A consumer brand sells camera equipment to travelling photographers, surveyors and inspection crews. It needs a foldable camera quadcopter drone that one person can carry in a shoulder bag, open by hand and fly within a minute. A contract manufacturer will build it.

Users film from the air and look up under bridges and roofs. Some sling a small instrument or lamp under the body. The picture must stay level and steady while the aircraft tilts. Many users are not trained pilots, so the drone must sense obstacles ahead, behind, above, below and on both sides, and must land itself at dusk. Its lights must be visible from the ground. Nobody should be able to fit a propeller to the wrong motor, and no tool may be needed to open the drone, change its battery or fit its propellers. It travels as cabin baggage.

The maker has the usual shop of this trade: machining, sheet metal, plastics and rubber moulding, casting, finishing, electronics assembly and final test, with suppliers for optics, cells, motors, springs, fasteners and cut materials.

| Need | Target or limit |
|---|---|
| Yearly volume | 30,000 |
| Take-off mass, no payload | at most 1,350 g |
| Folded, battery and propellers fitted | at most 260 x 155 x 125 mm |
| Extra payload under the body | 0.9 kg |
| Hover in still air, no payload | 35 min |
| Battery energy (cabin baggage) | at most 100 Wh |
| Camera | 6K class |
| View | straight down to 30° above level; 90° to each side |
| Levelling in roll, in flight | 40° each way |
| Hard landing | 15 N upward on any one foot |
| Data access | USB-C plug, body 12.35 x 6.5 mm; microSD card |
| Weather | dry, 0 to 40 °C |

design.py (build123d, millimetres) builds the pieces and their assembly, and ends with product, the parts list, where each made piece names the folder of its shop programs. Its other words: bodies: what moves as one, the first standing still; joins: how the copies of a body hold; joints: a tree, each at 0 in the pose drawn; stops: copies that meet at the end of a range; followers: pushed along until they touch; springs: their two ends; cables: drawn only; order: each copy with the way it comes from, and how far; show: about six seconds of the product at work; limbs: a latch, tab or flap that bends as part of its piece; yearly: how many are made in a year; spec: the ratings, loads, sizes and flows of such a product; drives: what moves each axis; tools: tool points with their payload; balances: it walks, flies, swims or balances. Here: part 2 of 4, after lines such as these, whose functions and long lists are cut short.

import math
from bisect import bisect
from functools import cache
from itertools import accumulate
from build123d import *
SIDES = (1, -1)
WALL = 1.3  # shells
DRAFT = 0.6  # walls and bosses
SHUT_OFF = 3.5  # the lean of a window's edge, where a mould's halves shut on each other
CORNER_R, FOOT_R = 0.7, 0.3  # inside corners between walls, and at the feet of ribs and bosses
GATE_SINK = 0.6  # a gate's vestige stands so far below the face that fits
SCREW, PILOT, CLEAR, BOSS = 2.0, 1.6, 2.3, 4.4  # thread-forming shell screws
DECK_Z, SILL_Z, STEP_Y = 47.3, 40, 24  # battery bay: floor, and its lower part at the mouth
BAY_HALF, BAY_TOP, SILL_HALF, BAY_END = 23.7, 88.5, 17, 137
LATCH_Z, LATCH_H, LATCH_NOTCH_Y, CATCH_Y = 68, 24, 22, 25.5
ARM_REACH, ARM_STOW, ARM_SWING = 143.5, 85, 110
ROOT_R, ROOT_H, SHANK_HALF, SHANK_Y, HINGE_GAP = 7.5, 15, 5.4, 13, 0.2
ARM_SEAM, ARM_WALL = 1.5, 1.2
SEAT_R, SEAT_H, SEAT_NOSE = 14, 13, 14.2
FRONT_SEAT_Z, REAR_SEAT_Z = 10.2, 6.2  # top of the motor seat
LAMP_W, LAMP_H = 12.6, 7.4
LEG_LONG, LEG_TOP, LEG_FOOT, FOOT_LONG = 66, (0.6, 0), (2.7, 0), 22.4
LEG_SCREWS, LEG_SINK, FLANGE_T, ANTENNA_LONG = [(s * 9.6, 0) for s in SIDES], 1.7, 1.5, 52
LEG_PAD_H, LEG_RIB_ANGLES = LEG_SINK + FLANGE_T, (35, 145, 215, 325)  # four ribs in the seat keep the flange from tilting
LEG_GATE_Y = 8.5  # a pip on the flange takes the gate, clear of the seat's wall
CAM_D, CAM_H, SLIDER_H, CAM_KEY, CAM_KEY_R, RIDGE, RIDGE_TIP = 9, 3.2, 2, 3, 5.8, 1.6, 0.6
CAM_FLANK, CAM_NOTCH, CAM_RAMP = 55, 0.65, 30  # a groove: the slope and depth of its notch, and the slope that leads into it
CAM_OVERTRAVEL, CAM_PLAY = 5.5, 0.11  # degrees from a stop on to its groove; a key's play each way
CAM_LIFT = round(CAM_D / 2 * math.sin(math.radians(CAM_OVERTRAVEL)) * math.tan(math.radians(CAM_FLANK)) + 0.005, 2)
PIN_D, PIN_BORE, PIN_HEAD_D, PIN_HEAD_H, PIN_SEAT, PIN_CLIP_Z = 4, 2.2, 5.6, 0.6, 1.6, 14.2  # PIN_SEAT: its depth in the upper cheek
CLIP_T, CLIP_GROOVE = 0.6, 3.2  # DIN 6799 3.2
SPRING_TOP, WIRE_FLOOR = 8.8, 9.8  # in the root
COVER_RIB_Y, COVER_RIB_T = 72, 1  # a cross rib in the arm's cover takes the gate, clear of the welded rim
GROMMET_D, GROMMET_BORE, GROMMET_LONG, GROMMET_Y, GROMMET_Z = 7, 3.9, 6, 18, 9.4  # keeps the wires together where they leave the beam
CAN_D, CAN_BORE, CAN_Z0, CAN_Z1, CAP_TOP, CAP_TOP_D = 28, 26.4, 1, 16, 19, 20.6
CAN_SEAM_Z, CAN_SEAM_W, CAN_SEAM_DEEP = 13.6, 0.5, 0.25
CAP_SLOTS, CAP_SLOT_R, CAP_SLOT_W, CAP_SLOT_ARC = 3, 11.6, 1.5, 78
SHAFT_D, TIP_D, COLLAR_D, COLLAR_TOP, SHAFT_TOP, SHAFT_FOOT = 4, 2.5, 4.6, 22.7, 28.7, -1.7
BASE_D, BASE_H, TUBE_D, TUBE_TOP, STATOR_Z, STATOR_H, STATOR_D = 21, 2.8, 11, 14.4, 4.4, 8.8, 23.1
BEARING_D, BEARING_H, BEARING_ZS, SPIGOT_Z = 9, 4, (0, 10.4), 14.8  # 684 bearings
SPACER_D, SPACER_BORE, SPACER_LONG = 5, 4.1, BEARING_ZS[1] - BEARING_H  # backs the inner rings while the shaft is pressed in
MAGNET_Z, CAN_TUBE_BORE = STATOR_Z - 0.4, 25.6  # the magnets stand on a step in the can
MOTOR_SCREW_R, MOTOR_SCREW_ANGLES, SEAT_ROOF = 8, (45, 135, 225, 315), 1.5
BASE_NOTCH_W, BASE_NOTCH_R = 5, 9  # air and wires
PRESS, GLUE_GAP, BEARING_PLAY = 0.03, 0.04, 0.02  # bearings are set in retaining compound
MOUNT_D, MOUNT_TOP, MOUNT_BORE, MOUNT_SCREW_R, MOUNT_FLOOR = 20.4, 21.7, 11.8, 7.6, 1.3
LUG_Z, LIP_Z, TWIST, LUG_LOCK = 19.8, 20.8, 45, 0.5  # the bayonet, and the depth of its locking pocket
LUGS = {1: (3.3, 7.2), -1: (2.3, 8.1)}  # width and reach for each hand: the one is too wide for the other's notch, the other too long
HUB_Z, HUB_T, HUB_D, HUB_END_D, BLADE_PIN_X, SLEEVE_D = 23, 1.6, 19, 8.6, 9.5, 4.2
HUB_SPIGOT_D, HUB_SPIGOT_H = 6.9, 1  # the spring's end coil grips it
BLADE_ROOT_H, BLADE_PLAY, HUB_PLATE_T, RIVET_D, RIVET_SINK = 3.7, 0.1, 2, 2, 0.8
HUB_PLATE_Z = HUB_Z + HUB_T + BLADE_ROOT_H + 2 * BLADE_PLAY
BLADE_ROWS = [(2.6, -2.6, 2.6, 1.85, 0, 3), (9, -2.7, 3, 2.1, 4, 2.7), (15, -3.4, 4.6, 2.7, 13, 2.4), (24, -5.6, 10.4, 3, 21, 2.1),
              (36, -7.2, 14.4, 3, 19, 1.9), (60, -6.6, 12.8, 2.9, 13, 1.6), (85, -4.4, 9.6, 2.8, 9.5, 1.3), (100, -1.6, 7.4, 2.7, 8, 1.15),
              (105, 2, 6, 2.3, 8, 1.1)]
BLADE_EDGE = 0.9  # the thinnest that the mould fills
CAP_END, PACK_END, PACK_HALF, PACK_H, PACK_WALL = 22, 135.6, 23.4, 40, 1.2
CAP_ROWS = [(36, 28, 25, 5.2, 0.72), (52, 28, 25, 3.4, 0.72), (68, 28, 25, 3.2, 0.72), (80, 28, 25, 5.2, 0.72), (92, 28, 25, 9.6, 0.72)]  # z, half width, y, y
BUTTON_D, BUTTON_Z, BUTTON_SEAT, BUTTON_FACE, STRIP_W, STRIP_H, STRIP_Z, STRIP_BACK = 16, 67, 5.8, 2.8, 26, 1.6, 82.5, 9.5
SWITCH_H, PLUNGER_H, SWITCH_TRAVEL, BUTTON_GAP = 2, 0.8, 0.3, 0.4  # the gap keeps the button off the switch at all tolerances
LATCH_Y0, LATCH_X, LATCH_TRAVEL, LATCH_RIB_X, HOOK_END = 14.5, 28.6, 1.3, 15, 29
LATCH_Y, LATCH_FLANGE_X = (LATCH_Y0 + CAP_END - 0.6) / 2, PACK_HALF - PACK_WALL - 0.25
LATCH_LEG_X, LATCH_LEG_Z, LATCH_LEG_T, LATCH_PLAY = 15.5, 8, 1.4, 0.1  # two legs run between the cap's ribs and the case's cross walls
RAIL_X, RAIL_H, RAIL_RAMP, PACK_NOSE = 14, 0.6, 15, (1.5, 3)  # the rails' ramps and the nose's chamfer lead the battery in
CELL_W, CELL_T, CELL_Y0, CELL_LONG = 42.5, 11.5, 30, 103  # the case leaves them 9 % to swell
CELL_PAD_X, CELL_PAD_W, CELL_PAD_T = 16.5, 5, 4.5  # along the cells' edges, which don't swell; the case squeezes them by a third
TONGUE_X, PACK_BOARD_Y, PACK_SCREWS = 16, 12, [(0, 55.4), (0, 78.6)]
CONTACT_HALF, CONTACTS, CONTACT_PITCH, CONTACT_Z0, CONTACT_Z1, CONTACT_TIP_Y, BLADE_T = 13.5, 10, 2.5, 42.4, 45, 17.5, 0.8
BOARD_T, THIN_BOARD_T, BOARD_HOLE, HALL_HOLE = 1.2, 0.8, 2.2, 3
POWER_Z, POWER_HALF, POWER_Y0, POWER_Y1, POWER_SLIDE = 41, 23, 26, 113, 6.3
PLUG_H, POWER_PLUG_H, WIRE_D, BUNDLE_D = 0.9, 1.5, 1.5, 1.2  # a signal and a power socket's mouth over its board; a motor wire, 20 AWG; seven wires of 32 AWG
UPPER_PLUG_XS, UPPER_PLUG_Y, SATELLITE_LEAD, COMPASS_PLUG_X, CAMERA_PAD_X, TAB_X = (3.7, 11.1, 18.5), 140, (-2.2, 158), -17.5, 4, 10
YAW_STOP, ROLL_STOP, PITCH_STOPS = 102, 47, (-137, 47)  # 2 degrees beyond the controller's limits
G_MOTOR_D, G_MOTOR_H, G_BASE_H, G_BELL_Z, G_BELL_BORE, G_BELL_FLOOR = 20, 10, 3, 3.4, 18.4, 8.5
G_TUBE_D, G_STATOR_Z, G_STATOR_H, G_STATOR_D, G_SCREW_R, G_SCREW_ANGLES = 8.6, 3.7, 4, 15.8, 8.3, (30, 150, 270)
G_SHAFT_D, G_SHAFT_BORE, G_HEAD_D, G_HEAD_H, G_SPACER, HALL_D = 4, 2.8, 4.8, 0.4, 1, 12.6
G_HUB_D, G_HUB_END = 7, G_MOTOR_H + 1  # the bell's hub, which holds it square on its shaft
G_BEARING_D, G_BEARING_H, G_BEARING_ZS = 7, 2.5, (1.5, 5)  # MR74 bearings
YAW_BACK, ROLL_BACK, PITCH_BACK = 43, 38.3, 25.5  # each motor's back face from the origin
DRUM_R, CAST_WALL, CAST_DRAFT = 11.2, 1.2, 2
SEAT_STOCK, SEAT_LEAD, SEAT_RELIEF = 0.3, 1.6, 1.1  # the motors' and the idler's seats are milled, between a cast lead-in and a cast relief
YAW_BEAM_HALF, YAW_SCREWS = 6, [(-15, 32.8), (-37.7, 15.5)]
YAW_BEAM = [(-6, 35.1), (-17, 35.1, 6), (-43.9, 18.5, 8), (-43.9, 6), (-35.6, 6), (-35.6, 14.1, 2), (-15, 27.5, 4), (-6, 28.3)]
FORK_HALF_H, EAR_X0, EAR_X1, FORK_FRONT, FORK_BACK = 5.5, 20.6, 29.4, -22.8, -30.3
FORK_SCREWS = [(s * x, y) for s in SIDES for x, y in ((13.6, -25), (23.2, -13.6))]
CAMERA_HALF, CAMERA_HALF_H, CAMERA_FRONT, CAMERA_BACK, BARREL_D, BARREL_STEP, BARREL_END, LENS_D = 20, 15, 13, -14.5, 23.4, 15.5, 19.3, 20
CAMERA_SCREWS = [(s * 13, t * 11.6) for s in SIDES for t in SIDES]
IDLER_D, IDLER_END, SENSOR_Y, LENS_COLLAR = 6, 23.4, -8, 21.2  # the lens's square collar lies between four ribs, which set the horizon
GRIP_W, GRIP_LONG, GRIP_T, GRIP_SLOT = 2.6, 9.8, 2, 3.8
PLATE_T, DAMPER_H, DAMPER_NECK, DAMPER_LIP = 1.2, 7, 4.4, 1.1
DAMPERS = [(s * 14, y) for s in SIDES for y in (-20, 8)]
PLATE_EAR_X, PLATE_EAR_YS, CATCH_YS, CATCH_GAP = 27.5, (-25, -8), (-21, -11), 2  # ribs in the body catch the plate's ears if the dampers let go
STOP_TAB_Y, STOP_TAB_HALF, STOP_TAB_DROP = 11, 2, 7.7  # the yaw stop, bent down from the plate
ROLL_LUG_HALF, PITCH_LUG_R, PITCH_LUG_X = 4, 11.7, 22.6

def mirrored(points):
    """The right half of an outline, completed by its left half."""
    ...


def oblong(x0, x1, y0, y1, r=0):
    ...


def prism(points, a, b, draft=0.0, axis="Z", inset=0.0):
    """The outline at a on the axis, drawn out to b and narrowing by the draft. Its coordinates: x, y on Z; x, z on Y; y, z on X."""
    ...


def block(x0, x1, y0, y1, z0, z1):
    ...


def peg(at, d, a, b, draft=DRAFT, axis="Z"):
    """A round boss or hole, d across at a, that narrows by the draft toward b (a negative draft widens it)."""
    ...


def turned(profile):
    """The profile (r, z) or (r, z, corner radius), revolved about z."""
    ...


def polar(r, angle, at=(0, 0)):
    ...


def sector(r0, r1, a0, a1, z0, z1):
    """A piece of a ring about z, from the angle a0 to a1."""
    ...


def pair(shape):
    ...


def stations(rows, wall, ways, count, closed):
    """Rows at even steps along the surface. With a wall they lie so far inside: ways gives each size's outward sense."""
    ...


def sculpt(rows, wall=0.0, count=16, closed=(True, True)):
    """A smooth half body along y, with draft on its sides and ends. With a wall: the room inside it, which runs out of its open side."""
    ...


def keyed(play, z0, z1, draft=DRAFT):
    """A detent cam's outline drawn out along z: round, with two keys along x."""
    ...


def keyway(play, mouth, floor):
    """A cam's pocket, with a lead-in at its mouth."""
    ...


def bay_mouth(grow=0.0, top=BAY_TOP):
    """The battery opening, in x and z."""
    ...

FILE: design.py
# ---------------------------------------------------------------- arms

def beam_rows(seat_z):
    """Rows of an arm's upper shell and of its lower cover."""
    neck, low = ARM_REACH - SEAT_R, seat_z - SEAT_H
    plan = [(5, 5), (16, 5.1), (40, 6), (85, 6.4), (neck - 20, 6.4), (neck - 11, 6.6), (neck - 3, 8), (neck + 6, 11.6)]
    crests = (ROOT_H - 0.3, ROOT_H - 0.2, ROOT_H + 0.6, ROOT_H + 1.8, ROOT_H + 1.6, seat_z + 3.6, seat_z + 0.1, seat_z - 0.5)
    keels = (0.1, 0.1, 0.45 * low, 0.75 * low, low + 0.3, low + 0.3, low + 0.3, low + 0.3)
    return ([(y, half, ARM_SEAM - 0.5, z, 0.9) for (y, half), z in zip(plan, crests)],
            [(y, half, ARM_SEAM + 0.5, z, 0.85) for (y, half), z in zip(plan, keels)])


def seat(inset, z0, z1, draft=DRAFT):
    """The motor seat: round, squared off at the tip for the lamp."""
    nose = mirrored([(12.2 - inset, ARM_REACH + 5.8), (8.6 - inset / 2, ARM_REACH + SEAT_NOSE - inset, 3.5 - inset)])
    return peg((0, ARM_REACH), 2 * (SEAT_R - inset), z0, z1, draft).fuse(prism(nose, z0, z1, draft))


def lamp_outline(z, grow=0.0):
    return oblong(-LAMP_W / 2 - grow, LAMP_W / 2 + grow, z - LAMP_H / 2 - grow, z + LAMP_H / 2 + grow, 2.4 + grow)


def arm(seat_z):
    low, lamp_z, motor = seat_z - SEAT_H, seat_z - SEAT_H / 2, (0, ARM_REACH)
    rows, roof = beam_rows(seat_z)[0], seat_z - SEAT_ROOF
    with BuildPart() as part:
        add(sculpt(rows, count=22) & block(-20, 20, 0, 160, ARM_SEAM, 30))
        add([prism(oblong(-SHANK_HALF, SHANK_HALF, 0, SHANK_Y, 0.6), ARM_SEAM, ROOT_H, DRAFT), *(peg((0, 0), 2 * ROOT_R, ARM_SEAM, z) for z in (0, ROOT_H))])
        add([seat(0, ARM_SEAM, seat_z), seat(0, ARM_SEAM, low)])
        add(prism(lamp_outline(lamp_z, 0.9), ARM_REACH + SEAT_NOSE - 0.5, ARM_REACH + SEAT_NOSE + 0.6, 10, "Y"))
        # Wire channel and the room under the motor
        add(sculpt(rows, ARM_WALL, 22, (False, False)) & prism(oblong(-20, 20, ROOT_R - 0.1, ARM_REACH - 9), ARM_SEAM - 1, 30, 1), mode=Mode.SUBTRACT)
        add(seat(ARM_WALL, low - 0.01, roof), mode=Mode.SUBTRACT)
        add(prism(oblong(-10, 10, ARM_REACH - SEAT_R - 1, ARM_REACH - 8.9), low - 1, ARM_SEAM, DRAFT), mode=Mode.SUBTRACT)
        # Root: a flat at its back for the gate, cam pocket below, wire layer above, pin bore
        back = GATE_SINK - ROOT_R
        add(prism([(-2 * ROOT_R, -1), (back + 0.05, -1), (back, ARM_SEAM), (back + 0.15, ROOT_H), (-2 * ROOT_R, ROOT_H)], -ROOT_R, ROOT_R, axis="X"), mode=Mode.SUBTRACT)
        add(keyway(CAM_PLAY, 0, SPRING_TOP), mode=Mode.SUBTRACT)
        layer = [peg((0, 0), 2 * ROOT_R - 2.4, ROOT_H + 0.01, WIRE_FLOOR), prism(oblong(-4.3, 4.3, 0, ROOT_R + 0.8), ROOT_H + 0.01, WIRE_FLOOR, SHUT_OFF),
                 prism([(0, 0), polar(20, 195), (0, -20), polar(20, 345)], ROOT_H + 0.01, WIRE_FLOOR, DRAFT)]
        add(layer[0].fuse(*layer[1:]), mode=Mode.SUBTRACT)
        add(peg((0, 0), PIN_D + 2.2, WIRE_FLOOR - 0.1, PIN_CLIP_Z))
        add(peg((0, 0), PIN_D + 0.2, SPRING_TOP - 1, ROOT_H + 1, 0), mode=Mode.SUBTRACT)
        # Seat: leg bosses and ribs, lamp window, motor screws, clip clearance and wire slot
        add(pair(prism(oblong(LEG_SCREWS[0][0] - BOSS / 2, SEAT_R + 2, ARM_REACH - BOSS / 2, ARM_REACH + BOSS / 2, 2.1), low + LEG_PAD_H, roof + 0.3, -1) & peg(motor, 2 * SEAT_R - 1, low, seat_z, 0)))
        add([Pos(*motor) * Rot(0, 0, a) * prism(oblong(SEAT_R - 3.2, SEAT_R - 0.6, -0.5, 0.5), low + FLANGE_T, roof + 0.3, -DRAFT) for a in LEG_RIB_ANGLES])
        add([peg((x, ARM_REACH + y), PILOT, low + LEG_PAD_H, roof - 1.2, 1) for x, y in LEG_SCREWS], mode=Mode.SUBTRACT)
        add(prism(lamp_outline(lamp_z, 0.05), ARM_REACH + 11, ARM_REACH + 16, axis="Y"), mode=Mode.SUBTRACT)
        add([peg(polar(MOTOR_SCREW_R, a, motor), CLEAR, roof - 1, seat_z + 1, 0) for a in MOTOR_SCREW_ANGLES], mode=Mode.SUBTRACT)
        add(peg(motor, 8, roof - 1, seat_z + 1, 0), mode=Mode.SUBTRACT)
        add(prism(oblong(-2.8, 2.8, ARM_REACH - 10.6, ARM_REACH - 6, 1.2), roof - 1, seat_z + 1), mode=Mode.SUBTRACT)
    return part.part


def arm_cover(seat_z):
    rows = beam_rows(seat_z)[1]
    with BuildPart() as part:
        add(sculpt(rows, count=22) & block(-20, 20, ROOT_R - 1.2, ARM_REACH - 10.2, -20, ARM_SEAM))
        add(sculpt(rows[1:], ARM_WALL, 20, (True, False)) & block(-20, 20, 22, 160, -20, 5), mode=Mode.SUBTRACT)
        add(prism(oblong(-10, 10, COVER_RIB_Y - COVER_RIB_T / 2, COVER_RIB_Y + COVER_RIB_T / 2), ARM_SEAM, -10, -DRAFT) & sculpt(rows[1:], ARM_WALL / 2, 20, (True, False)))
        add([peg((0, 0), 2 * ROOT_R + 0.1, 3, -3, 0), seat(-0.05, -12, 5, 0)], mode=Mode.SUBTRACT)
    return part.part


@cache
def make_front_arm():
    return arm(FRONT_SEAT_Z)


@cache
def make_rear_arm():
    return arm(REAR_SEAT_Z)


@cache
def make_front_arm_cover():
    return arm_cover(FRONT_SEAT_Z)


@cache
def make_rear_arm_cover():
    return arm_cover(REAR_SEAT_Z)


def leg(long, top, foot, top_d, foot_d):
    """A hollow leg under its flange, which closes the motor seat. top, foot: where its two ends lie off the motor's axis."""
    ring = lambda share, inset, z: Wire.make_circle((top_d + (foot_d - top_d) * share) / 2 - inset, Plane((*(a + (b - a) * share for a, b in zip(top, foot)), z)))
    with BuildPart() as part:
        add(Solid.make_loft([ring(0, 0, 0), ring(1, 0, -long)], True))
        fillet(part.edges().sort_by(Axis.Z)[0], 0.9)
        add(peg((0, 0), 2 * (SEAT_R - ARM_WALL) - 0.3, 0, FLANGE_T, 1))
        add(prism(oblong(-LEG_SCREWS[0][0] - 2.95, LEG_SCREWS[0][0] + 2.95, -3, 3, 2.9), FLANGE_T, LEG_PAD_H, 1))
        add(prism(oblong(-1.5, 1.5, LEG_GATE_Y - 0.8, LEG_GATE_Y + 0.8, 0.3), FLANGE_T, LEG_PAD_H, 1))
        add(Solid.make_loft([ring(-4 / long, ARM_WALL, 4), ring(1 - 1.8 / long, ARM_WALL, 1.8 - long)], True), mode=Mode.SUBTRACT)
        add([peg(at, BOSS - 0.3, 0, LEG_SINK).fuse(peg(at, CLEAR, 0, LEG_PAD_H, 0)) for at in LEG_SCREWS], mode=Mode.SUBTRACT)
    return part.part


@cache
def make_right_leg():
    return leg(LEG_LONG, LEG_TOP, LEG_FOOT, 13, 7.4)


@cache
def make_left_leg():
    with BuildPart() as part:
        add(mirror(make_right_leg(), Plane.YZ, mode=Mode.PRIVATE))
    return part.part


@cache
def make_foot():
    return leg(FOOT_LONG, (0, 0), (0, 0), 14, 11)


@cache
def make_lamp_lens():
    """Built along y, outward from the lamp board."""
    with BuildPart() as lens:
        add(prism(lamp_outline(0), 0, 3, axis="Y"))
        fillet(lens.faces().sort_by(Axis.Y)[-1].edges(), 0.8)
        add(prism(lamp_outline(0, -1), -0.01, 1.9, 2, "Y"), mode=Mode.SUBTRACT)
    return lens.part


def make_wire_grommet():
    with BuildPart() as grommet:
        add(turned([(GROMMET_BORE / 2, 0, 0.4), (GROMMET_D / 2, 0), (GROMMET_D / 2, GROMMET_LONG), (GROMMET_BORE / 2, GROMMET_LONG, 0.4)]))
    return grommet.part


def cam_half(*slopes):
    """Half the width of a ridge or a groove, after it has widened from its tip by each (rise, slope)."""
    return RIDGE_TIP / 2 + sum(rise / math.tan(math.radians(slope)) for rise, slope in slopes)


def cam_form(*slopes):
    """That ridge or groove along y, hanging from z = 0."""
    return prism(mirrored([(cam_half(*slopes[:k]), sum(rise for rise, _ in slopes[:k]) - RIDGE) for k in range(len(slopes) + 1)]), -CAM_D, CAM_D, axis="Y")


CAM_GROOVES = [s * (ARM_SWING / 2 + CAM_OVERTRAVEL) for s in SIDES]


@cache
def make_fixed_cam():
    """Its ramps draw the arm home over the last 22 degrees. The notches lie beyond the stops by more than the play of keys and pin, so the ridge holds the arm against them with 0.35 N m."""
    with BuildPart() as cam:
        add(keyed(0, -CAM_H, 0, 0))
        add([Rot(0, 0, a) * cam_form((CAM_NOTCH, CAM_FLANK), (RIDGE, CAM_RAMP)) for a in CAM_GROOVES], mode=Mode.SUBTRACT)
        Hole(PIN_D / 2 + 0.05)
    return cam.part


RIDGE_HALF = cam_half((RIDGE / 2, CAM_FLANK)) + 0.2  # each flank ends in a flat, which spares the punch a feather edge


@cache
def make_sliding_cam():
    with BuildPart() as cam:
        add(keyed(0, 0, SLIDER_H, 0))
        add(cam_form((RIDGE / 2, CAM_FLANK)).fuse(block(-RIDGE_HALF, RIDGE_HALF, -CAM_D, CAM_D, -RIDGE / 2, 1)) & peg((0, 0), CAM_D, -2, 1, 0))
        Hole(PIN_D / 2 + 0.05)
    return cam.part


PIN_FOOT, PIN_TOP = -HINGE_GAP - CAM_H - PIN_HEAD_H, ROOT_H + HINGE_GAP + PIN_SEAT
PIN_PROFILE = [(PIN_BORE / 2, PIN_TOP), (PIN_D / 2 - 0.3, PIN_TOP), (PIN_D / 2, PIN_TOP - 0.3), (PIN_D / 2, PIN_FOOT + PIN_HEAD_H), (PIN_HEAD_D / 2, PIN_FOOT + PIN_HEAD_H),
               (PIN_HEAD_D / 2, PIN_FOOT), (PIN_BORE / 2, PIN_FOOT)]


@cache
def make_hinge_pin():
    """Its head and its clip hold cams and spring in the arm as a loaded cartridge; its full diameter stands in the upper cheek."""
    with BuildPart() as pin:
        add(turned(PIN_PROFILE))
        add(turned(oblong(CLIP_GROOVE / 2, PIN_D, PIN_CLIP_Z - 0.05, PIN_CLIP_Z + CLIP_T)), mode=Mode.SUBTRACT)
    return pin.part


def coil(outer, wire, fitted):
    with BuildPart() as spring:
        with BuildSketch():
            Circle(outer / 2)
            Circle(outer / 2 - wire, mode=Mode.SUBTRACT)
        extrude(amount=fitted)
    return spring.part


# Outer diameter, wire, fitted length
HINGE_SPRING = (8.4, 1, SPRING_TOP + HINGE_GAP - CAM_LIFT - SLIDER_H)
HUB_SPRING = (8, 0.6, HUB_Z - CAP_TOP)
LATCH_SPRING = (4, 0.45, LATCH_X - PACK_WALL - LATCH_RIB_X)
BUTTON_SPRING = (4.4, 0.4, PACK_BOARD_Y - SWITCH_H - BUTTON_FACE - WALL)


def make_hinge_spring():
    return coil(*HINGE_SPRING)


def make_hub_spring():
    return coil(*HUB_SPRING)


def make_latch_spring():
    return coil(*LATCH_SPRING)


def make_button_spring():
    return coil(*BUTTON_SPRING)


# ---------------------------------------------------------------- rotor motors and propellers

def bearing_tube(flange_d, flange_h, shoulder_z, tube_d, bearing_d, bearing_h, zs):
    """A motor base's profile: flange, stator shoulder, tube, and a seat for a bearing at each end."""
    r, seat, top, waist = tube_d / 2 - GLUE_GAP / 2, (bearing_d + BEARING_PLAY) / 2, zs[1] + bearing_h, bearing_d / 2 - 0.5
    return [(seat + 0.2, 0), (flange_d / 2 - 0.3, 0), (flange_d / 2, 0.3), (flange_d / 2, flange_h), (r + 0.7, flange_h), (r + 0.7, shoulder_z), (r, shoulder_z),
            (r, top - 0.2), (r - 0.2, top), (seat + 0.2, top), (seat, top - 0.2), (seat, zs[1]), (waist, zs[1]), (waist, zs[0] + bearing_h),
            (seat, zs[0] + bearing_h), (seat, 0.2)]


BASE_PROFILE = bearing_tube(BASE_D, BASE_H, STATOR_Z, TUBE_D, BEARING_D, BEARING_H, BEARING_ZS)
CAN_PROFILE = [(CAN_TUBE_BORE / 2, CAN_Z0), (CAN_D / 2 - 0.2, CAN_Z0), (CAN_D / 2, CAN_Z0 + 0.2), (CAN_D / 2, CAN_Z1), (CAN_BORE / 2 + 0.2, CAN_Z1), (CAN_BORE / 2, CAN_Z1 - 0.2),
               (CAN_BORE / 2, MAGNET_Z), (CAN_TUBE_BORE / 2, MAGNET_Z)]
CAP_PROFILE = [((SHAFT_D - PRESS) / 2, TUBE_TOP), (2.75, TUBE_TOP), (2.75, SPIGOT_Z), (CAN_BORE / 2 - 0.2, SPIGOT_Z), ((CAN_BORE - GLUE_GAP) / 2, SPIGOT_Z + 0.2),
               ((CAN_BORE - GLUE_GAP) / 2, CAN_Z1), (CAN_D / 2, CAN_Z1), (CAN_D / 2, CAN_Z1 + 0.4), (CAP_TOP_D / 2, CAP_TOP), ((SHAFT_D - PRESS) / 2, CAP_TOP)]
CLIP_Z = BEARING_ZS[0] - CLIP_T
SHAFT_PROFILE = [(0, SHAFT_FOOT), (SHAFT_D / 2 - 0.3, SHAFT_FOOT), (SHAFT_D / 2, SHAFT_FOOT + 0.3), (SHAFT_D / 2, CAP_TOP), (COLLAR_D / 2, CAP_TOP), (COLLAR_D / 2, COLLAR_TOP - 0.3),
                 (COLLAR_D / 2 - 0.3, COLLAR_TOP), (TIP_D / 2, COLLAR_TOP), (TIP_D / 2, SHAFT_TOP - 0.3), (TIP_D / 2 - 0.3, SHAFT_TOP), (0, SHAFT_TOP)]


@cache
def make_motor_base():
    with BuildPart() as base:
        add(turned(BASE_PROFILE))
        with BuildSketch():
            with PolarLocations(BASE_NOTCH_R + 2, 4):
                SlotCenterToCenter(4, BASE_NOTCH_W)
        extrude(amount=BASE_H, mode=Mode.SUBTRACT)
        with PolarLocations(MOTOR_SCREW_R, len(MOTOR_SCREW_ANGLES), MOTOR_SCREW_ANGLES[0]):
            Hole(1)  # M2
    return base.part


@cache
def make_motor_can():
    with BuildPart() as can:
        add(turned(CAN_PROFILE))
        add(turned(oblong(CAN_D / 2 - CAN_SEAM_DEEP, CAN_D, CAN_SEAM_Z, CAN_SEAM_Z + CAN_SEAM_W)), mode=Mode.SUBTRACT)
    return can.part


@cache
def make_bell_cap():
    with BuildPart() as cap:
        add(turned(CAP_PROFILE))
        with BuildSketch():
            for k in range(CAP_SLOTS):
                SlotArc(Edge.make_circle(CAP_SLOT_R, Plane.XY, k * 360 / CAP_SLOTS, k * 360 / CAP_SLOTS + CAP_SLOT_ARC), CAP_SLOT_W)
        extrude(amount=CAP_TOP, mode=Mode.SUBTRACT)
        with PolarLocations(MOUNT_SCREW_R, 2, 90):
            Hole(0.8, 2 * CAP_TOP)  # M1.6
    return cap.part


@cache
def make_motor_shaft():
    with BuildPart() as shaft:
        add(turned(SHAFT_PROFILE))
        add(turned(oblong(CLIP_GROOVE / 2, SHAFT_D, CLIP_Z - 0.05, CLIP_Z + CLIP_T)), mode=Mode.SUBTRACT)
    return shaft.part


def spacer(long):
    with BuildPart() as sleeve:
        add(turned(oblong(SPACER_BORE / 2, SPACER_D / 2, 0, long)))
    return sleeve.part


def make_bearing_spacer():
    return spacer(SPACER_LONG)


@cache
def wound_stator(bore, d, z, high, slots, overhang):
    pitch, r0 = 360 / slots, bore / 2 + 1
    with BuildPart() as stator:
        add(turned([(bore / 2, z, 0.2), (r0 + 0.1, z), (r0 + 0.1, z + high), (bore / 2, z + high, 0.2)]))
        coil_w = 2 * (r0 + 0.5) * math.tan(math.radians(pitch / 2)) - 0.3
        tooth = block(r0, d / 2 - 0.3, -0.8, 0.8, z, z + high).fuse(sector(d / 2 - 0.6, d / 2, -0.4 * pitch, 0.4 * pitch, z, z + high),
                                                                 prism(oblong(-coil_w / 2, coil_w / 2, z - overhang, z + high + overhang, 1.2), r0 + 0.5, d / 2 - 0.9, axis="X"))
        with PolarLocations(0, slots):
            add(tooth)
    return stator.part


@cache
def magnet_ring(bore, d, z0, z1, poles):
    with BuildPart() as ring:
        add(turned(oblong(bore / 2, d / 2, z0, z1)))
        with PolarLocations(0, poles):
            add(block(bore / 2 - 1, d / 2 - 0.4, -0.35, 0.35, z0, z1), mode=Mode.SUBTRACT)
    return ring.part


def make_rotor_stator():
    return wound_stator(TUBE_D, STATOR_D, STATOR_Z, STATOR_H, 12, 1.2)


def make_rotor_magnets():
    return magnet_ring(STATOR_D + 0.5, CAN_BORE - GLUE_GAP, MAGNET_Z, STATOR_Z + STATOR_H + 0.4, 14)


def lug_room(hand, z0, z1, grow=0.0):
    wide, reach = LUGS[hand]
    return block(5, reach + 0.4 + grow, -wide / 2 - 0.15 - grow, wide / 2 + 0.15 + grow, z0, z1)


def mount_track(hand, grow=0.0):
    """The bayonet's room under the lip: a lug is pressed in at the notch, TWIST degrees ahead, and springs up into the pocket at x."""
    pocket = lug_room(hand, CAP_TOP - 1, LIP_Z + grow, grow)
    track = pocket.fuse(sector(5, LUGS[hand][1] + 0.3 + grow, *sorted((0, hand * TWIST)), CAP_TOP - 1, LIP_Z - LUG_LOCK + grow))
    return [Rot(0, 0, a) * track for a in (0, 180)]


def mount(hand):
    """One wall of each pocket drives its lug, and the other brakes it. Hand 1 turns anticlockwise, seen from above."""
    with BuildPart() as part:
        add(turned([(MOUNT_BORE / 2, CAP_TOP), (MOUNT_D / 2, CAP_TOP), (MOUNT_D / 2, MOUNT_TOP, 0.4), (MOUNT_BORE / 2, MOUNT_TOP)]))
        add(mount_track(hand), mode=Mode.SUBTRACT)
        with PolarLocations(0, 2, hand * TWIST):
            add(lug_room(hand, CAP_TOP, MOUNT_TOP), mode=Mode.SUBTRACT)
        with PolarLocations(0, 2, 90):
            add(prism(oblong(3, MOUNT_SCREW_R + 1.75, -1.75, 1.75, 1.7), CAP_TOP + MOUNT_FLOOR, MOUNT_TOP), mode=Mode.SUBTRACT)
        with PolarLocations(MOUNT_SCREW_R, 2, 90):
            Hole(0.9, 2 * MOUNT_TOP)
    return part.part


@cache
def make_ccw_mount():
    return mount(1)


@cache
def make_cw_mount():
    return mount(-1)


def hub_bar(z0, z1):
    r = HUB_END_D / 2
    return prism(oblong(-BLADE_PIN_X - r, BLADE_PIN_X + r, -r, r, r - 0.05), z0, z1)


def hub(hand):
    """Its blade pins lie along y, its bayonet lugs along x; the spigot between the lugs carries the spring."""
    top, leg_r, (wide, reach), foot = HUB_Z + HUB_T, MOUNT_BORE / 2 - 0.15, LUGS[hand], HUB_Z - HUB_SPIGOT_H
    pins = [(0, s * BLADE_PIN_X) for s in SIDES]
    with BuildPart() as part:
        add([peg((0, 0), HUB_D, HUB_Z, top, 0), Rot(0, 0, 90) * hub_bar(HUB_Z, top)])
        add([peg((0, 0), 5.4, top, HUB_PLATE_Z), *(peg(at, SLEEVE_D, top, HUB_PLATE_Z) for at in pins)])
        add(turned([(0, foot), (HUB_SPIGOT_D / 2 - 0.2, foot), (HUB_SPIGOT_D / 2, foot + 0.2), (HUB_SPIGOT_D / 2, HUB_Z), (0, HUB_Z)]))
        hook = turned([(leg_r - 1.3, HUB_Z), (leg_r - 1.3, LUG_Z), (reach - 0.3, LUG_Z), (reach, LUG_Z + 0.3), (reach, LIP_Z), (leg_r, LIP_Z), (leg_r, HUB_Z)])
        add(hook & block(-10, 10, -wide / 2, wide / 2, 0, 30))
        add(turned(oblong(leg_r, reach + 0.3, HUB_Z, top)) & block(-10, 10, -wide / 2 - 0.2, wide / 2 + 0.2, 0, 30), mode=Mode.SUBTRACT)
        add([peg((0, 0), TIP_D + 0.1, HUB_Z, HUB_PLATE_Z, 0), *(peg(at, RIVET_D + 0.1, HUB_Z, HUB_PLATE_Z, 0) for at in pins)], mode=Mode.SUBTRACT)
        add([peg(at, d, foot, HUB_Z + RIVET_SINK - 0.1, 0) for at, d in (((0, 0), COLLAR_D + 0.2), *((at, 4.2) for at in pins))], mode=Mode.SUBTRACT)
    return part.part


@cache
def make_ccw_hub():
    return hub(1)


@cache
def make_cw_hub():
    return hub(-1)


@cache
def make_hub_plate():
    with BuildPart() as plate:
        add(Rot(0, 0, 90) * hub_bar(0, HUB_PLATE_T))
        fillet(plate.faces().sort_by(Axis.Z)[-1].edges(), 0.5)
        Hole(TIP_D / 2 + 0.05, 2 * HUB_PLATE_T)
        with Locations(*((0, s * BLADE_PIN_X, HUB_PLATE_T) for s in SIDES)):
            CounterBoreHole(RIVET_D / 2 + 0.05, 2.1, RIVET_SINK)
    return plate.part


def blade_sections(count=14):
    """For each station: y, five points of the camber line from the leading to the trailing edge, and the thickness at each."""
    sections = []
    for y, lead, trail, z, pitch, thick in stations(BLADE_ROWS, 0, (0,) * 5, count, (False, False)):
        chord = trail - lead
        line = [(lead + chord * u, z - chord * u * math.tan(math.radians(pitch)) + chord * arch * min(y / 30, 1)) for u, arch in ((0, 0), (0.04, 0.012), (0.3, 0.06), (0.7, 0.04), (1, 0))]
        sections.append((y, line, (BLADE_EDGE, thick, 1.1 * thick, 0.85 * thick, BLADE_EDGE)))
    return sections


@cache
def make_ccw_blade():
    """Turns anticlockwise, seen from above."""
    wires = []
    for y, line, thick in blade_sections():
        back, face = ([Vector(x, y, z + s * t / 2) for (x, z), t in zip(line, thick)] for s in SIDES)
        wires.append(Wire([Edge.make_bezier(*back), Edge.make_line(back[-1], face[-1]), Edge.make_bezier(*face[::-1]), Edge.make_line(face[0], back[0])]))
    with BuildPart() as blade:
        add([Solid.make_loft(wires), *(peg((0, 0), HUB_END_D - 0.2, BLADE_ROOT_H / 2, z) for z in (0, BLADE_ROOT_H))])
        Hole(SLEEVE_D / 2 + 0.1, 2 * BLADE_ROOT_H)
    return blade.part


@cache
def make_cw_blade():
    with BuildPart() as blade:
        add(make_ccw_blade().mirror(Plane.YZ))
    return blade.part


# ---------------------------------------------------------------- battery

@cache
def cap_skin(wall=0.0):
    """The battery's end cap: the bay's outline, closed by a domed face."""
    dome = Rot(90, 0, 0) * sculpt([(z, half, -base, -crest, full) for z, half, base, crest, full in CAP_ROWS], wall, 8, (False, False))
    return dome & prism([(x, z, max(r, PACK_WALL)) for x, z, r in bay_mouth(-0.3 - wall)], CAP_END + bool(wall), 0, DRAFT, "Y")


def latch_window():
    return prism(oblong(20, 30, LATCH_Z - LATCH_H / 2 - 0.1, LATCH_Z + LATCH_H / 2 + 0.1), CAP_END + 1, LATCH_Y0 - LATCH_PLAY, DRAFT, "Y")


def strip_outline(grow=0.0):
    return oblong(-STRIP_W / 2 - grow, STRIP_W / 2 + grow, STRIP_Z - STRIP_H / 2 - grow, STRIP_Z + STRIP_H / 2 + grow, 0.75 + grow)

@cache
def make_battery_cap():
    inside, stop, reach = cap_skin(PACK_WALL / 2), LATCH_FLANGE_X - 1.2 - LATCH_TRAVEL, PACK_H / 2 - PACK_WALL - 0.05
    with BuildPart() as cap:
        add(cap_skin())
        add(prism(strip_outline(1.5), 0, STRIP_BACK, axis="Y") & Pos(0, -0.3) * cap_skin())
        room = cap_skin(PACK_WALL)
        add(room.fillet(CORNER_R, room.faces().sort_by(SortBy.AREA)[-1].edges()), mode=Mode.SUBTRACT)
        # The board's bosses, ribs that seat the latch springs, guide the latches and stop them, the button's collar, and tongues that locate the case
        ribs = [prism(oblong(LATCH_RIB_X - 1.5, LATCH_RIB_X + 0.1, LATCH_Z - 5, LATCH_Z + 5), 4, CAP_END - 0.5, 0.5, "Y"),
                *(prism(oblong(LATCH_LEG_X - LATCH_TRAVEL - 0.2, 30, z - 0.7, z + 0.7), 4, LATCH_Y0 - LATCH_PLAY, 0.5, "Y") for z in (LATCH_Z - LATCH_LEG_Z, LATCH_Z + LATCH_LEG_Z)),
                *(prism(oblong(stop - 1.5, stop + 0.1, z - 1.5, z + 1.5), 4, CAP_END - 0.5, 0.5, "Y") for z in (LATCH_Z - 12, LATCH_Z + 12)),
                *(prism(oblong(TONGUE_X - 0.7, TONGUE_X + 0.7, z - 2.5, z + 2.5), 4, CAP_END - 0.3, 0.5, "Y") for z in (LATCH_Z - reach + 0.5, LATCH_Z + reach - 0.5))]
        tongues = [prism(oblong(TONGUE_X - 0.5, TONGUE_X + 0.5, *sorted((LATCH_Z + s * reach, LATCH_Z + s * (reach - 2.5)))), CAP_END - 0.5, CAP_END + 2, 1, "Y") for s in SIDES]
        bosses = [peg(at, BOSS, PACK_BOARD_Y, 2, -DRAFT, "Y") for at in PACK_SCREWS]
        add([shape & inside for shape in (*bosses, *(half for rib in ribs for half in pair(rib)))])
        fillet(cap.edges(Select.NEW), FOOT_R)
        add([peg((0, BUTTON_Z), BUTTON_D + 2.6, BUTTON_SEAT, 2, -2, "Y") & inside, *(half for tongue in tongues for half in pair(tongue))])
        add([peg((0, BUTTON_Z), BUTTON_D + 0.4, 0, 8, 0, "Y"), prism(strip_outline(0.03), 0, 10, axis="Y"), *pair(latch_window()),
             *(peg(at, PILOT, PACK_BOARD_Y + 1, PACK_BOARD_Y - 5.3, 0, "Y") for at in PACK_SCREWS)], mode=Mode.SUBTRACT)
    return cap.part


@cache
def make_battery_half():
    """One of the two like halves of the case, open toward -z."""
    half_h = PACK_H / 2
    section = lambda inset, z0: mirrored([(PACK_HALF - inset, z0), (PACK_HALF - inset - 0.3, half_h - inset, 2.5 - inset)])
    (across, along), inner, ramp = PACK_NOSE, PACK_HALF - PACK_WALL, RAIL_H / math.tan(math.radians(RAIL_RAMP))
    nose = mirrored([(PACK_HALF + across, 0), (PACK_HALF + across, PACK_END - 2 * along), (PACK_HALF - 2 * across, PACK_END + along)])
    rail = [(CAP_END + 4, half_h), (PACK_END - 3, half_h), (PACK_END - 3 - ramp, half_h + RAIL_H), (CAP_END + 4 + ramp, half_h + RAIL_H)]
    with BuildPart() as room:
        add(prism(section(PACK_WALL, -1), 0, PACK_END, axis="Y"))
        add(prism([(0, -1), (PACK_END - PACK_WALL, -1), (PACK_END - PACK_WALL - 0.3, half_h - PACK_WALL, 1.3), (0, half_h - PACK_WALL)], -30, 30, axis="X"), mode=Mode.INTERSECT)
        add(prism(nose, -1, half_h, DRAFT, inset=PACK_WALL), mode=Mode.INTERSECT)
    with BuildPart() as half:
        add(prism(section(0, 0), CAP_END, PACK_END, axis="Y"))
        add(prism([(CAP_END, 0), (PACK_END, 0), (PACK_END - 0.3, half_h, 2.5), (CAP_END + 0.2, half_h)], -30, 30, axis="X"), mode=Mode.INTERSECT)
        add(prism(nose, -1, half_h + 1, DRAFT), mode=Mode.INTERSECT)
        add([prism(rail, s * RAIL_X - 1, s * RAIL_X + 1, axis="X") for s in SIDES])
        add(room.part, mode=Mode.SUBTRACT)
        add(prism([(CATCH_Y - 0.2, -1), (HOOK_END + 0.4, -1), (HOOK_END + 0.3, 5.3), (CATCH_Y - 0.1, 5.3)], -30, 30, axis="X"), mode=Mode.SUBTRACT)
        # Cross walls guide the latches' legs, and two tongues on one rim locate the other half
        add(pair(prism(oblong(TONGUE_X + 0.8, inner + 0.25, CAP_END + 0.2, CAP_END + 1.6), half_h - 1.1, LATCH_LEG_Z - 2.4, 0.5)))
        add([prism(oblong(CELL_W / 2 + 0.03, inner + 0.25, y - 6, y + 6), half_h - 1.1, 0, 0.5).fuse(block(CELL_W / 2 + 0.2, inner - 0.03, y - 5.8, y + 5.8, -1.5, 0)) for y in (45, 115)])
    return half.part


@cache
def make_latch():
    """The right latch, about its own middle; turned over it is the left one."""
    flange, half_h, y1 = LATCH_FLANGE_X, LATCH_H / 2 - 0.2, CAP_END - 0.6
    leg0, leg1 = LATCH_LEG_Z - LATCH_LEG_T / 2, LATCH_LEG_Z + LATCH_LEG_T / 2
    with BuildPart() as latch:
        add(prism(oblong(LATCH_Y0, y1, -half_h, half_h, 0.8), flange, LATCH_X, DRAFT, "X"))
        add(block(flange - 1.2, flange, LATCH_Y0, y1, -half_h - 1.6, half_h + 1.6))
        add(prism([(flange - 1.2, y1), (flange - 1.2, HOOK_END), (flange + 0.6, HOOK_END), (BAY_HALF + 0.8, CATCH_Y + 0.8), (BAY_HALF + 0.8, CATCH_Y + 0.1), (flange, CATCH_Y + 0.1), (flange, y1)], -5, 5))
        for z0, z1 in ((leg0, leg1), (-leg1, -leg0)):
            leg = oblong(LATCH_Y0, CAP_END + 0.25 - LATCH_PLAY, z0, z1)
            add([prism(leg, flange - 1.2, LATCH_LEG_X, 0.5, "X"), prism(leg, flange - 1.2, flange, axis="X")])
        add([prism(oblong(LATCH_Y0 + 1.1, y1 - 1.1, z0, z1, 0.5), flange - 1.2, LATCH_X - PACK_WALL, DRAFT, "X") for z0, z1 in ((1.2 - half_h, -leg1), (-leg0, leg0), (leg1, half_h - 1.2))],
            mode=Mode.SUBTRACT)
        add(peg((LATCH_Y, 0), 3, LATCH_X - PACK_WALL, LATCH_X - PACK_WALL - 2.5, 3, "X"))
        with Locations(*((0, 0, 1.6 * k) for k in range(-6, 7))):
            add(prism([(LATCH_X - 0.1, -0.65), (LATCH_X + 0.5, -0.15), (LATCH_X + 0.5, 0.15), (LATCH_X - 0.1, 0.65)], LATCH_Y0 + 1, y1 - 1, axis="Y"))
    return latch.part


@cache
def make_button():
    """Built along z, from its seat in the cap toward the switch."""
    face, stem = BUTTON_FACE - BUTTON_SEAT, PACK_BOARD_Y - SWITCH_H - PLUNGER_H - BUTTON_GAP - BUTTON_SEAT
    r = BUTTON_D / 2
    with BuildPart() as button:
        add(turned([(0, face), (r, face, 0.6), (r, 0), (r + 1.1, 0), (r + 1.1, 1), (r - 1.1, 1), (r - 1.2, face + WALL), (1.2, face + WALL), (1.1, stem), (0, stem)]))
    return button.part


@cache
def make_light_strip():
    with BuildPart() as strip:
        add(prism(strip_outline(), 0, STRIP_BACK, axis="Y") & cap_skin(0.2))
    return strip.part


def make_cell():
    with BuildPart() as cell:
        add(prism(oblong(-CELL_W / 2, CELL_W / 2, 0, CELL_T, 2), 0, CELL_LONG, axis="Y"))
        add([block(s * TAB_X - 4, s * TAB_X + 4, -1.5, 0, CELL_T / 2 - 0.3, CELL_T / 2 + 0.3) for s in SIDES])
    return cell.part


CELL_PAD_PLAN = oblong(-CELL_PAD_W / 2, CELL_PAD_W / 2, 3 - CELL_LONG / 2, CELL_LONG / 2 - 3, 1)


def make_cell_pad():
    with BuildPart() as pad:
        add(prism(CELL_PAD_PLAN, 0, CELL_PAD_T))
    return pad.part


def make_cell_thermistor():
    return slab(4, 4, 0.8, 0.8)


CONTACT_XS = [(k - (CONTACTS - 1) / 2) * CONTACT_PITCH for k in range(CONTACTS)]


def make_contact_block():
    top = POWER_Z + BOARD_T
    with BuildPart() as plug:
        add([block(-CONTACT_HALF, CONTACT_HALF, STEP_Y - 0.4, POWER_Y0 + 6, top, top + 3.7), block(-CONTACT_HALF, CONTACT_HALF, STEP_Y - 0.4, POWER_Y0 - 0.2, SILL_Z + 0.3, top)])
        rim = oblong(-CONTACT_HALF, CONTACT_HALF, SILL_Z + 0.3, top + 3.7, 1.2)
        add(prism(rim, STEP_Y - 0.4, STEP_Y - 1.4, axis="Y").cut(prism(rim, STEP_Y - 0.4, STEP_Y - 1.4, axis="Y", inset=0.6)))
        add([block(x - BLADE_T / 2, x + BLADE_T / 2, CONTACT_TIP_Y, STEP_Y, CONTACT_Z0, CONTACT_Z1) for x in CONTACT_XS])
    return plug.part


def make_battery_socket():
    with BuildPart() as socket:
        add(block(-13, 13, PACK_BOARD_Y + BOARD_T, CAP_END - 0.2, CONTACT_Z0 - 0.6, CONTACT_Z1 + 1.8))
        add([block(x - BLADE_T / 2 - 0.01, x + BLADE_T / 2 + 0.01, CONTACT_TIP_Y - 1.5, STEP_Y, CONTACT_Z0 - 1, CONTACT_Z1 + 0.8) for x in CONTACT_XS], mode=Mode.SUBTRACT)
    return socket.part


def make_switch():
    with BuildPart() as switch:
        Box(6, 6, SWITCH_H, align=(Align.CENTER, Align.CENTER, Align.MIN))
        add(peg((0, 0), 3.1, SWITCH_H - 0.6 - SWITCH_TRAVEL, SWITCH_H, 0), mode=Mode.SUBTRACT)
    return switch.part


def make_switch_plunger():
    with BuildPart() as plunger:
        add(peg((0, 0), 3, SWITCH_H - 0.6, SWITCH_H + PLUNGER_H, 0))
    return plunger.part


# ---------------------------------------------------------------- gimbal

G_BASE_PROFILE = bearing_tube(G_MOTOR_D, G_BASE_H, G_STATOR_Z, G_TUBE_D, G_BEARING_D, G_BEARING_H, G_BEARING_ZS)
G_BELL_PROFILE = [(G_BELL_BORE / 2 + 0.2, G_BELL_Z), (G_MOTOR_D / 2, G_BELL_Z), (G_MOTOR_D / 2, G_MOTOR_H - 0.3), (G_MOTOR_D / 2 - 0.3, G_MOTOR_H),
                  (G_HUB_D / 2, G_MOTOR_H), (G_HUB_D / 2, G_HUB_END), ((G_SHAFT_D - PRESS) / 2, G_HUB_END),
                  ((G_SHAFT_D - PRESS) / 2, G_BELL_FLOOR), (G_BELL_BORE / 2, G_BELL_FLOOR), (G_BELL_BORE / 2, G_BELL_Z + 0.2)]
G_HEAD_Z, G_SPACER_ZS = G_BEARING_ZS[0] - G_HEAD_H, [z + G_BEARING_H for z in G_BEARING_ZS]
G_SHAFT_PROFILE = [(G_SHAFT_BORE / 2, G_HUB_END - 0.15), (G_SHAFT_BORE / 2 + 0.15, G_HUB_END), (G_SHAFT_D / 2 - 0.15, G_HUB_END), (G_SHAFT_D / 2, G_HUB_END - 0.15),
                   (G_SHAFT_D / 2, G_BEARING_ZS[0]), (G_HEAD_D / 2, G_BEARING_ZS[0]), (G_HEAD_D / 2, G_HEAD_Z), (G_SHAFT_D / 2, G_HEAD_Z), (G_SHAFT_D / 2, 0.25),
                   (G_SHAFT_D / 2 - 0.15, 0.1), (G_SHAFT_BORE / 2 + 0.15, 0.1), (G_SHAFT_BORE / 2, 0.25)]
IDLER_TIP = CAMERA_HALF - G_BEARING_H
IDLER_PROFILE = [(G_SHAFT_BORE / 2, IDLER_TIP + 0.15), (G_SHAFT_BORE / 2 + 0.15, IDLER_TIP), (G_SHAFT_D / 2 - 0.15, IDLER_TIP), (G_SHAFT_D / 2, IDLER_TIP + 0.15),
                 (G_SHAFT_D / 2, CAMERA_HALF), (G_HEAD_D / 2, CAMERA_HALF), (G_HEAD_D / 2, EAR_X0), (IDLER_D / 2, EAR_X0), (IDLER_D / 2, IDLER_END),
                 (G_SHAFT_BORE / 2 + 0.4, IDLER_END), (G_SHAFT_BORE / 2, IDLER_END - 0.4)]
AHEAD, LEFTWARD, RIGHTWARD = Rot(-90, 0, 0), Rot(0, -90, 0), Rot(0, 90, 0)  # turn a piece's z that way
DOWN, ASTERN = Rot(180, 0, 0), Rot(90, 0, 0)


@cache
def make_gimbal_base():
    with BuildPart() as base:
        add(turned(G_BASE_PROFILE))
        with PolarLocations(G_SCREW_R, len(G_SCREW_ANGLES), G_SCREW_ANGLES[0]):
            Hole(0.8)  # M1.6
        with PolarLocations(G_SCREW_R - 0.7, 1, 90):
            Hole(0.8)  # the winding's leads
    return base.part


@cache
def make_gimbal_bell():
    with BuildPart() as bell:
        add(turned(G_BELL_PROFILE))
    return bell.part


@cache
def make_gimbal_shaft():
    """Its head takes the camera's weight: pressed into the bell, it draws both inner rings and their spacers together."""
    with BuildPart() as shaft:
        add(turned(G_SHAFT_PROFILE))
    return shaft.part


@cache
def make_idler_shaft():
    with BuildPart() as shaft:
        add(turned(IDLER_PROFILE))
    return shaft.part


def make_gimbal_spacer():
    return spacer(G_SPACER)


def make_gimbal_stator():
    return wound_stator(G_TUBE_D, G_STATOR_D, G_STATOR_Z, G_STATOR_H, 9, 0.5)


def make_gimbal_magnets():
    return magnet_ring(G_STATOR_D + 0.5, G_BELL_BORE - GLUE_GAP, G_STATOR_Z - 0.2, G_STATOR_Z + G_STATOR_H + 0.4, 12)


def make_angle_magnet():
    with BuildPart() as ring:
        add(turned(oblong((G_SHAFT_D + GLUE_GAP) / 2, 3, 0.1, G_HEAD_Z)))
    return ring.part


def motor_seat(mouth, shoulder, cast):
    """The profile of a motor's seat, from beyond its mouth to its shoulder; as cast it has stock for the mill."""
    way, r = math.copysign(1, shoulder - mouth), (G_MOTOR_D + GLUE_GAP) / 2
    bore, relief = r - SEAT_STOCK * cast, shoulder - way * SEAT_RELIEF
    return [(bore, mouth), (bore, relief), (r + 0.1, relief), (r + 0.1, shoulder), (r - 0.7, shoulder)]


def drum(mouth, start, seat, floor, end, cast):
    """A motor's drum about z and the room in it: open at mouth, gripping from start to seat, hollow to floor, closed at end by a shallow cone."""
    way, lead_in = math.copysign(1, end - mouth), G_MOTOR_D / 2 + 0.25
    outer = turned([(0, mouth), (DRUM_R, mouth), (DRUM_R, end - way * 0.9, 1.6), (1, end), (0, end)])
    grip = [(lead_in, mouth - way), (lead_in, start), *motor_seat(start, seat, cast)]
    return outer, turned([(0, mouth - way), *grip, (grip[-1][0], floor - way * 0.8), (1, floor), (0, floor)])


YAW_BELL, ROLL_BELL, PITCH_BELL = (back - G_MOTOR_H for back in (YAW_BACK, ROLL_BACK, PITCH_BACK))  # each bell's end face from the origin
YAW_MOUTH, ROLL_MOUTH, HUB_MOUTH = YAW_BELL + 5, ROLL_BACK - G_BASE_H - SEAT_LEAD, ROLL_BELL + 4.4


def yaw_arm(side, cast=False):
    """A half of the yaw arm, which grips the yaw motor's bell and the roll motor's base. One lug meets the damper plate's tab, the other the fork."""
    drums = [drum(YAW_MOUTH, YAW_MOUTH - SEAT_LEAD, YAW_BELL, YAW_BELL - 4.6, YAW_BELL - 5.8, cast),
             [ASTERN * shape for shape in drum(ROLL_MOUTH, ROLL_MOUTH + SEAT_LEAD, ROLL_BACK, ROLL_BACK + 4.6, ROLL_BACK + 5.8, cast)]]
    lug_x, lug_y = polar(STOP_TAB_HALF, -YAW_STOP, polar(STOP_TAB_Y + 2 * PLATE_T, 90 - YAW_STOP))
    lug_z = (FORK_HALF_H + ROLL_LUG_HALF * math.sin(math.radians(ROLL_STOP))) / math.cos(math.radians(ROLL_STOP))
    with BuildPart() as half:
        add(prism(YAW_BEAM, 0, YAW_BEAM_HALF, CAST_DRAFT, "X"))
        add([outer for outer, _ in drums])
        add([prism(oblong(lug_y - 1.5, lug_y, YAW_BELL + 0.5, YAW_MOUTH - 0.7), lug_x + 0.3, 8, -1, "X"),
             prism(oblong(FORK_BACK, FORK_BACK + 2.4, lug_z, lug_z + 7.5), ROLL_LUG_HALF, 0, -CAST_DRAFT, "X")])
        add(prism(YAW_BEAM, -0.5, YAW_BEAM_HALF - CAST_WALL, CAST_DRAFT + 1, "X", CAST_WALL - 0.1), mode=Mode.SUBTRACT)
        add([peg(at, 3.8, 0, YAW_BEAM_HALF - 0.5, -CAST_DRAFT, "X") for at in YAW_SCREWS])
        add([room for _, room in drums], mode=Mode.SUBTRACT)
        add(block(-20, 0, -50, 20, -20, 50), mode=Mode.SUBTRACT)
        if not cast:
            add([peg(at, 1.8 if side > 0 else 1.6, 0, 10, 0, "X") for at in YAW_SCREWS], mode=Mode.SUBTRACT)  # M1.6
        if side < 0:
            mirror(about=Plane.YZ, mode=Mode.REPLACE)
    return half.part


@cache
def make_yaw_arm_right():
    return yaw_arm(1)


@cache
def make_yaw_arm_left():
    return yaw_arm(-1)


FORK_PLAN = mirrored([(17.5, FORK_BACK, 7), (EAR_X1 - 0.9, -18.5, 7), (EAR_X1 - 0.9, -6), (EAR_X0 + 0.3, -6), (EAR_X0 + 0.3, -19.6, 2), (17.6, FORK_FRONT, 2)])


def fork(side, cast=False):
    """A half of the fork, which grips the roll motor's bell, the pitch motor's base and the idler shaft. The camera's lug meets the upper beam, and the lower half's post."""
    r, bore, post = G_MOTOR_D / 2, (IDLER_D + GLUE_GAP) / 2 - SEAT_STOCK * cast, polar(PITCH_LUG_R, 90 + PITCH_STOPS[0])[0]
    hub = [ASTERN * shape for shape in drum(HUB_MOUTH, HUB_MOUTH - SEAT_LEAD, ROLL_BELL, -FORK_FRONT + 1.1, -FORK_FRONT - 0.1, cast)]
    ear, room = drum(EAR_X0, PITCH_BACK - G_BASE_H, PITCH_BACK, EAR_X1 - 0.7, EAR_X1 + 0.5, cast)
    idler = turned([(0, EAR_X0 - 1), (bore, EAR_X0 - 1), (bore, IDLER_END), (r - 0.3, IDLER_END + 0.3), (r - 0.3, EAR_X1 - 1.5), (1, EAR_X1 - 0.7), (0, EAR_X1 - 0.7)])
    idler_ear = turned([(0, EAR_X0 - 0.4), (DRUM_R, EAR_X0 + 0.1), (DRUM_R, EAR_X1 - 0.4, 1.6), (1, EAR_X1 + 0.5), (0, EAR_X1 + 0.5)])
    with BuildPart() as half:
        add(prism(FORK_PLAN, 0, FORK_HALF_H, CAST_DRAFT))
        add([hub[0], LEFTWARD * ear, RIGHTWARD * idler_ear])
        if side < 0:
            add(prism(oblong(EAR_X0 + 0.3, IDLER_END, post - 2.6, post - 0.03), DRUM_R - 0.7, FORK_HALF_H, -1))
        add(prism(FORK_PLAN, -0.5, FORK_HALF_H - CAST_WALL, CAST_DRAFT + 1, inset=CAST_WALL - 0.1), mode=Mode.SUBTRACT)
        add([peg(at, 3.4, 0, FORK_HALF_H - 0.5, -CAST_DRAFT) for at in FORK_SCREWS])
        add([hub[1], LEFTWARD * room, RIGHTWARD * idler], mode=Mode.SUBTRACT)
        add(block(-40, 40, -40, 20, -20, 0), mode=Mode.SUBTRACT)
        if not cast:
            add([peg(at, 1.6 if side > 0 else 1.8, 0, 10, 0) for at in FORK_SCREWS], mode=Mode.SUBTRACT)  # M1.6
        if side < 0:
            mirror(about=Plane.XY, mode=Mode.REPLACE)
    return half.part


@cache
def make_fork_lower():
    return fork(-1)


@cache
def make_fork_upper():
    return fork(1)


def camera_box(inset, a, b):
    """A camera shell's outer body, or with an inset its room, from the parting at a to its face at b."""
    with BuildPart() as box:
        add(prism(oblong(-CAMERA_HALF, CAMERA_HALF, -CAMERA_HALF_H, CAMERA_HALF_H, 5), a, b, CAST_DRAFT, "Y", inset))
        chamfer(box.faces().sort_by(Axis.Y)[-1 if b > a else 0].edges(), 1.6 - inset / 2)
    return box.part


IDLER_BOSS_X, CAMERA_TAP = IDLER_TIP - 1.2, 6.5


def camera_shell(end, cast):
    """Half of the camera's housing, which grips the pitch motor's bell on the left and the idler bearing on the right."""
    way, seat = math.copysign(1, end), motor_seat(CAMERA_HALF + 1, PITCH_BELL, cast)
    with BuildPart() as shell:
        add(camera_box(0, 0, end))
        add(camera_box(CAST_WALL, -way / 2, end - way * CAST_WALL), mode=Mode.SUBTRACT)
        seats = [prism(oblong(-CAMERA_HALF - 1, 1.8 - PITCH_BELL, -CAMERA_HALF_H, CAMERA_HALF_H), way * (abs(end) - 0.6), 0, CAST_DRAFT, "Y"),
                 prism(oblong(IDLER_BOSS_X - 0.5, CAMERA_HALF + 1, -5.5, 5.5), way * (abs(end) - 0.6), 0, CAST_DRAFT, "Y"),
                 *(prism(oblong(x - 2.2, x + 2.2, *sorted((z - math.copysign(2.2, z), 2 * z)), 2), 0, end, -CAST_DRAFT, "Y") for x, z in CAMERA_SCREWS)]
        add([boss & camera_box(CAST_WALL / 2, 0, end - way * CAST_WALL / 2) for boss in seats])
        add([LEFTWARD * turned([(0, seat[0][1]), *seat, (seat[-1][0], 12), (0, 12)]), peg((0, 0), G_BEARING_D + GLUE_GAP - 2 * SEAT_STOCK * cast, 12, 30, 0, "X")], mode=Mode.SUBTRACT)
    return shell.part


@cache
def make_camera_front(cast=False):
    r, flat = BARREL_D / 2, LENS_COLLAR / 2 + 0.02
    with BuildPart() as shell:
        add(camera_shell(CAMERA_FRONT, cast))
        add(AHEAD * turned([(0, CAMERA_FRONT - 0.5), (r + 0.9, CAMERA_FRONT - 0.5), (r + 0.75, BARREL_STEP), (r + 0.15, BARREL_STEP), (r, BARREL_END - 0.8), (r - 0.8, BARREL_END), (0, BARREL_END)]))
        add([prism(oblong(s * 6 - 0.8, s * 6 + 0.8, *sorted((t * flat, t * (CAMERA_HALF_H - 1)))), CAMERA_FRONT - CAST_WALL + 0.1, 5, 1, "Y") for s in SIDES for t in SIDES])
        add(peg((0, 0), LENS_D + GLUE_GAP, BARREL_END, CAMERA_FRONT - 3, -1.5, "Y"), mode=Mode.SUBTRACT)
        if not cast:
            add([peg(at, 2, 0, CAMERA_TAP, 0, "Y") for at in CAMERA_SCREWS], mode=Mode.SUBTRACT)  # M2
            add([peg(at, 1.6, 5, CAMERA_TAP + 2, 0, "Y") for at in CAMERA_SCREWS], mode=Mode.SUBTRACT)
    return shell.part


@cache
def make_camera_back(cast=False):
    lug = (PITCH_LUG_R * math.cos(math.radians(PITCH_STOPS[1])) - FORK_HALF_H) / math.sin(math.radians(PITCH_STOPS[1]))
    with BuildPart() as shell:
        add(camera_shell(CAMERA_BACK, cast))
        add(prism(oblong(CAMERA_HALF - 2.2, PITCH_LUG_X, PITCH_LUG_R, PITCH_LUG_R + 2), 0, -lug, DRAFT, "Y"))  # the pitch stop
        with Locations(*((2.6 * k, 0, 0) for k in range(-3, 4))):
            add(prism(oblong(-0.75, 0.75, -9, 9, 0.7), CAMERA_BACK, CAMERA_BACK - 1.2, 5, "Y"))  # cooling ribs
        if not cast:
            add([peg(at, 2.2, 1, CAMERA_BACK - 1, 0, "Y") for at in CAMERA_SCREWS], mode=Mode.SUBTRACT)
    return shell.part


def make_lens_unit():
    """Built along z, its optical axis."""
    r, half = LENS_D / 2, LENS_COLLAR / 2
    with BuildPart() as lens:
        add(turned([(0, SENSOR_Y), (9, SENSOR_Y), (9, 4), (r, 4), (r, BARREL_END - 0.3), (r - 1.5, BARREL_END - 0.3),
                    (6, BARREL_END - 2.2), (5.5, BARREL_END - 2.2), (3, BARREL_END - 1.2, 6), (0, BARREL_END - 1)]))
        add([prism(oblong(-10, 10, -9, 9, 1.5), SENSOR_Y, SENSOR_Y + 4), prism(oblong(-half, half, -half, half, 3.5), 7, CAMERA_FRONT - CAST_WALL)])
    return lens.part


def make_lead_grommet():
    """Longer than the room between two halves of an arm: closing them squeezes its slot onto the leads."""
    with BuildPart() as grommet:
        with BuildSketch():
            RectangleRounded(GRIP_LONG, GRIP_W, 0.5)
            SlotOverall(GRIP_SLOT, BUNDLE_D, mode=Mode.SUBTRACT)
        extrude(amount=GRIP_T / 2, both=True)
    return grommet.part


def damper_plate_plan(tab_end):
    """Two ears at the rear, and ahead the tab that is bent down as the yaw stop."""
    side, front, edge = DAMPERS[1][0] + 4.6, DAMPERS[1][1] + 4.6, STOP_TAB_Y - 0.4
    return mirrored([*((PLATE_EAR_X, y, 2) for y in PLATE_EAR_YS), (side, PLATE_EAR_YS[1] + 4, 3), (side, front, 4.5), (9, front, 1.5), (6.5, edge, 1.5), (STOP_TAB_HALF, edge), (STOP_TAB_HALF, tab_end)])
